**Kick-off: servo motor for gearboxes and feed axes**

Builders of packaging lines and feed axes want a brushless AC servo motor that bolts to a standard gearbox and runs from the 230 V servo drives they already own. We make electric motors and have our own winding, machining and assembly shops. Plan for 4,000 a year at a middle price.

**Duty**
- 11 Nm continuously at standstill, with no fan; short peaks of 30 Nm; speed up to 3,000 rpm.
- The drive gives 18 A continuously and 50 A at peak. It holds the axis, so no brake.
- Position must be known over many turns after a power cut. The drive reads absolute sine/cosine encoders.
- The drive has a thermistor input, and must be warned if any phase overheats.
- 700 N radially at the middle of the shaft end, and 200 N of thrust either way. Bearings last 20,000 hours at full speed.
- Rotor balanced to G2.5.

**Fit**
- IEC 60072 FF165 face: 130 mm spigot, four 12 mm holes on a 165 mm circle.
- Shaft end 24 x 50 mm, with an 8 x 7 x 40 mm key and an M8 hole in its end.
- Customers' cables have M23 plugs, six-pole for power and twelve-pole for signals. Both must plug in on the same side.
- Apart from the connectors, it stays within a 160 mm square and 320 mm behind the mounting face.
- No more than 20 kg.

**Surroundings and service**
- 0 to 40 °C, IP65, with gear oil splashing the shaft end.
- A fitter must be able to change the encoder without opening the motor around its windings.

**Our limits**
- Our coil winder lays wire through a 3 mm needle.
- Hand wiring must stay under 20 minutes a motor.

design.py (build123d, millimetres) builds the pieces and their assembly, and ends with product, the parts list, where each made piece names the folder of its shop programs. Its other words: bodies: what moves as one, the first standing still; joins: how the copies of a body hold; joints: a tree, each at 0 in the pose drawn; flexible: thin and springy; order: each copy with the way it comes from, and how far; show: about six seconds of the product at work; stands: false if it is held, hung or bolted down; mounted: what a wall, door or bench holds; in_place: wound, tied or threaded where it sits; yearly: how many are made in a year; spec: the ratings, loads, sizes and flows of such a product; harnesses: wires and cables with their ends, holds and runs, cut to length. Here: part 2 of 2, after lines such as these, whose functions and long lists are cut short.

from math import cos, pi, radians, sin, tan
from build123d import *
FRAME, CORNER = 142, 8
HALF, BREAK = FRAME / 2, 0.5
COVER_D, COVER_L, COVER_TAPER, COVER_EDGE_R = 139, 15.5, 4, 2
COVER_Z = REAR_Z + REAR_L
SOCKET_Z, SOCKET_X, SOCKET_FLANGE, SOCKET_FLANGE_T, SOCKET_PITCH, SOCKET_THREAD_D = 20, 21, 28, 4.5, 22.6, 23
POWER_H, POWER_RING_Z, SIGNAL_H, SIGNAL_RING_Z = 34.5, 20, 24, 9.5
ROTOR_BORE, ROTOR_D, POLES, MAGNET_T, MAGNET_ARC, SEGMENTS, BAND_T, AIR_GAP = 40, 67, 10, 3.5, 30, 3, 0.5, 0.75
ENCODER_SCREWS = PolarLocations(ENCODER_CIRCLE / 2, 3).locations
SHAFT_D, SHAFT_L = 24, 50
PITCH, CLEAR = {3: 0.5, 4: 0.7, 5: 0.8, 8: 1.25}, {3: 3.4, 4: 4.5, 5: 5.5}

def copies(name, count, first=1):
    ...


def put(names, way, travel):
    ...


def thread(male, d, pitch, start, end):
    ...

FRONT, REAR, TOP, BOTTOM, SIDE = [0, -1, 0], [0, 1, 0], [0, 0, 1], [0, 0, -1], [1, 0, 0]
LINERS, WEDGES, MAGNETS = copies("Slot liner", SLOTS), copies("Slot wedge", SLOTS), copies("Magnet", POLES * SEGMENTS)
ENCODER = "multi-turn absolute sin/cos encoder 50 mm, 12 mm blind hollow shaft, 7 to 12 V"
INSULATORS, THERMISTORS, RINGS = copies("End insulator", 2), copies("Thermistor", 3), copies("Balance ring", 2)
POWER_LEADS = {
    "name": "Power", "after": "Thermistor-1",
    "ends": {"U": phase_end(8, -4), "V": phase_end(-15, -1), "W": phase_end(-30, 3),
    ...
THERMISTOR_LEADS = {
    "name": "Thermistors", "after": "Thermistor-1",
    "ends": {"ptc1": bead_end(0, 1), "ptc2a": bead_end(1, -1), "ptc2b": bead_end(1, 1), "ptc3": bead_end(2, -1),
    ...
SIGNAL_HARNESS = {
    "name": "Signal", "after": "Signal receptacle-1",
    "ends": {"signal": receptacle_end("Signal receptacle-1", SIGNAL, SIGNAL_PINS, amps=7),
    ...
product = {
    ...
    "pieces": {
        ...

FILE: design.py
        "Thermistor": {"bought": "PTC thermistor 145 C, one bead of a DIN 44082 triplet, reinforced insulation, PTFE leads", "finish": "blue plastic", "grams": 1},
        "Drive key": {"bought": "parallel key DIN 6885 A 8x7x40", "material": "steel C45", "finish": "steel"},
        "Front bearing inner ring": {"bought": "BEARING 6207"},
        "Front bearing outer ring": {"bought": "BEARING 6207"},
        "Rear bearing inner ring": {"bought": "BEARING 6205"},
        "Rear bearing outer ring": {"bought": "BEARING 6205"},
        "Shaft circlip": {"bought": "circlip DIN 471 35x1.5", "material": "spring steel", "finish": "blackened steel", "flexible": True},
        "Wave spring": {"bought": "wave spring washer 51 x 42 x 0.8, free height 4.6, 300 N at 3", "material": "spring steel", "finish": "blackened steel", "flexible": True},
        "Shaft seal": {"bought": "radial shaft seal DIN 3760 A 35x72x10 FKM", "material": "rubber FKM", "finish": "#7d4038 rubber", "grams": 35},
        "Joint O-ring": {"bought": "ORING 126x2", "material": "rubber FKM"},
        "Bearing O-ring": {"bought": "ORING 52x1.5", "material": "rubber FKM"},
        "Plug O-ring": {"bought": "ORING 20x1.5", "material": "rubber FKM"},
        "Receptacle O-ring": {"bought": "ORING 22x1.5", "material": "rubber FKM"},
        "Grommet": {"bought": "grommet, 14 mm hole, 5 mm panel, 5 mm bore", "material": "silicone", "finish": "black rubber", "grams": 1},
        "Sensor grommet": {"bought": "grommet, 10 mm hole, 5 mm panel, 1.5 mm bore", "material": "silicone", "finish": "black rubber", "grams": 1},
        "Cable clip": {"bought": "P-clip DIN 3016, 4 x 9, M4, silicone cushion", "material": "steel DC01", "finish": "zinc steel", "grams": 2},
        "Encoder case": {"bought": ENCODER, "finish": "dark grey plastic", "grams": 150,
                         "threads": [thread(False, 3, PITCH[3], tuple(p.position), tuple((p * Pos(0, 0, 7)).position)) for p in ENCODER_SCREWS]},
        "Encoder hub": {"bought": ENCODER, "finish": "stainless steel", "grams": 50},
        "Power receptacle": {"bought": "M23 x 1 flange receptacle, 6 crimp pins, 630 V 30 A, IP67", "material": "zinc", "finish": "nickel", "grams": 60,
                             "threads": [thread(True, SOCKET_THREAD_D, 1, (0, 0, POWER_H - 5), (0, 0, POWER_RING_Z + 1.5))]},
        "Signal receptacle": {"bought": "M23 x 1 flange receptacle, 12 crimp pins, 150 V 7 A, IP67", "material": "zinc", "finish": "nickel", "grams": 40,
                              "threads": [thread(True, SOCKET_THREAD_D, 1, (0, 0, SIGNAL_H - 1), (0, 0, SIGNAL_RING_Z + 4.5))]},
        "Earth lug": {"bought": "ring terminal M4, 2.5 mm2", "material": "copper", "finish": "tin", "grams": 1},
        "Earth washer": {"bought": "serrated lock washer DIN 6798 A M4", "material": "spring steel", "finish": "zinc steel"},
        "Encoder washer": {"bought": "serrated lock washer DIN 6798 A M4", "material": "spring steel", "finish": "zinc steel"},
        # Screws that have no lock washer go in with medium threadlocker
        "Flange screw": {"bought": "ISO4762 M5x20", "finish": "blackened steel"},
        "Housing screw": {"bought": "ISO4762 M5x20", "finish": "blackened steel"},
        "Cover screw": {"bought": "ISO4762 M4x16", "finish": "blackened steel"},
        "Retainer screw": {"bought": "ISO4762 M4x12"},
        "Encoder screw": {"bought": "ISO4762 M4x25"},
        "Tether screw": {"bought": "ISO7045 M3x6"},
        "Earth screw": {"bought": "ISO7045 M4x10"},
        "Clip screw": {"bought": "ISO7045 M4x10"},
        "Receptacle screw": {"bought": "ISO7045 M3x10", "finish": "zinc steel"},
    },
    "bodies": {
        "frame": ["Body-1"],
        "rotor": ["Shaft-1", "Drive key-1", "Rotor core-1", *RINGS, *MAGNETS, "Rotor band-1", "Front bearing inner ring-1",
                  "Rear bearing inner ring-1", "Shaft circlip-1", "Encoder hub-1", "Encoder washer-1", "Encoder screw-1"],
    },
    "joins": [
        ["Stator core-1", "Body-1", "press"],  # shrunk into the body, which is heated to 180 C
        *[[piece, "Stator core-1", "glue"] for piece in INSULATORS + LINERS + WEDGES],  # impregnating varnish
        *[["Winding-1", piece, "glue"] for piece in INSULATORS + LINERS],  # the same varnish
        *[[piece, "Winding-1", "glue"] for piece in THERMISTORS],
        *[[piece, "Shaft-1", "press"] for piece in ("Rotor core-1", *RINGS)],  # shrunk on hot
        *[[piece, "Shaft-1", "press"] for piece in ("Drive key-1", "Front bearing inner ring-1", "Rear bearing inner ring-1")],
        *[[magnet, piece, "glue"] for magnet in MAGNETS for piece in ("Rotor core-1", "Rotor band-1")],
        ["Shaft seal-1", "Front flange-1", "press"],
        ["Name label-1", "Body-1", "glue"],
        ["Warning label-1", "Body-1", "glue"],
    ],
    "joints": [{"name": "shaft", "type": "hinge", "on": "frame", "moves": "rotor", "at": [0, 0, HALF], "axis": REAR}],
    "harnesses": [POWER_LEADS, THERMISTOR_LEADS, SIGNAL_HARNESS],
    "order": [
        {"put": ["Body-1"]},
        {"group": "stator", "steps": [
            {"put": ["Stator core-1"]}, put(INSULATORS[:1], FRONT, 15), put(INSULATORS[1:], REAR, 15), put(LINERS, REAR, 140),
            {"put": ["Winding-1"], "in_place": "wound"}, put(WEDGES, REAR, 145), put(THERMISTORS, REAR, 10)]},
        put(["@stator"], REAR, 170),
        {"group": "rotor", "steps": [
            {"put": ["Shaft-1"]}, put(RINGS[:1], REAR, 195), put(["Rotor core-1"], REAR, 185),
            *[put(MAGNETS[k * POLES:(k + 1) * POLES], REAR, 185) for k in range(SEGMENTS)], put(RINGS[1:], REAR, 65),
            {"put": ["Rotor band-1"], "in_place": "wound"},  # then the rotor is magnetised, and balanced by drilling its two rings
            put(["Rear bearing inner ring-1", "Rear bearing outer ring-1"], REAR, 50),
            {"group": "front shield", "steps": [
                {"put": ["Front flange-1"]}, put(["Front bearing inner ring-1", "Front bearing outer ring-1"], REAR, 25),
                put(["Bearing retainer-1"], REAR, 10), put(copies("Retainer screw", 4), REAR, 20), put(["Joint O-ring-1"], REAR, 25)]},
            put(["@front shield"], FRONT, 95), put(["Shaft circlip-1"], FRONT, 70)]},
        put(["@rotor"], FRONT, 245),
        put(copies("Flange screw", 8), FRONT, 35),
        {"group": "rear shield", "steps": [
            {"put": ["Rear housing-1"]}, put(["Wave spring-1"], FRONT, 25),
            put(["Bearing O-ring-1"], FRONT, 15), put(["Joint O-ring-2"], FRONT, 20)]},
        put(["@rear shield"], REAR, 50),
        put(copies("Housing screw", 4), REAR, 70),
        put(["Shaft seal-1"], FRONT, 65),
        put(["Grommet-1", "Sensor grommet-1"], REAR, 55),  # slid down the leads, which came through the bare windows
        put(copies("Receptacle O-ring", 2), TOP, 10),
        put(["Power receptacle-1", "Signal receptacle-1"], TOP, 20),  # wired outside; their leads are drawn back through the pad's deburred holes
        put(copies("Receptacle screw", 8), TOP, 45),
        put(copies("Plug O-ring", 2), TOP, 30),
        put(["Earth lug-1"], REAR, 40), put(["Earth washer-1"], REAR, 40), put(["Earth screw-1"], REAR, 50),
        put(["Cable clip-1"], REAR, 40), put(["Clip screw-1"], REAR, 50),
        {"group": "encoder", "steps": [{"put": ["Encoder case-1", "Encoder hub-1"]}, put(["Tether-1"], FRONT, 10), put(copies("Tether screw", 3), FRONT, 15)]},
        put(["@encoder"], REAR, 45),
        put(["Encoder washer-1"], REAR, 10), put(["Encoder screw-1"], REAR, 35), put(copies("Tether screw", 2, 4), REAR, 45),
        put(["Cover gasket-1"], REAR, 10), put(["Rear cover-1"], REAR, 20), put(copies("Cover screw", 4), REAR, 30),
        put(["Drive key-1"], TOP, 15),
        put(["Name label-1", "Warning label-1"], SIDE, 10),
    ],
    "show": [{"move": {"shaft": 90}, "seconds": 1}, {"move": {"shaft": -180}, "seconds": 1.5}, {"move": {"shaft": 1080}, "seconds": 3.5, "steady": True}],
    "stands": False,
    "mounted": ["Front flange-1"],
    "spec": {
        "volts": 230, "watts": 4000, "ip": 65,
        "size": [FRAME, SHAFT_L + COVER_Z + COVER_L, FRAME + POWER_H],
        "mates": [["Front flange-1", "IEC 90 B5 motor"], ["Shaft-1", "keyed shaft 24", [0, 0, HALF], FRONT],
                  ["Power receptacle-1", "M23x1"], ["Signal receptacle-1", "M23x1"]],
        "loads": [{"joint": "shaft", "newton_metres": 38},
                  {"on": "Shaft-1", "newtons": 700, "way": [0, 0, -1], "at": [0, -SHAFT_L / 2, HALF]},
                  {"on": "Shaft-1", "newtons": 200, "way": REAR, "at": [0, -SHAFT_L, HALF]}],
    },
}
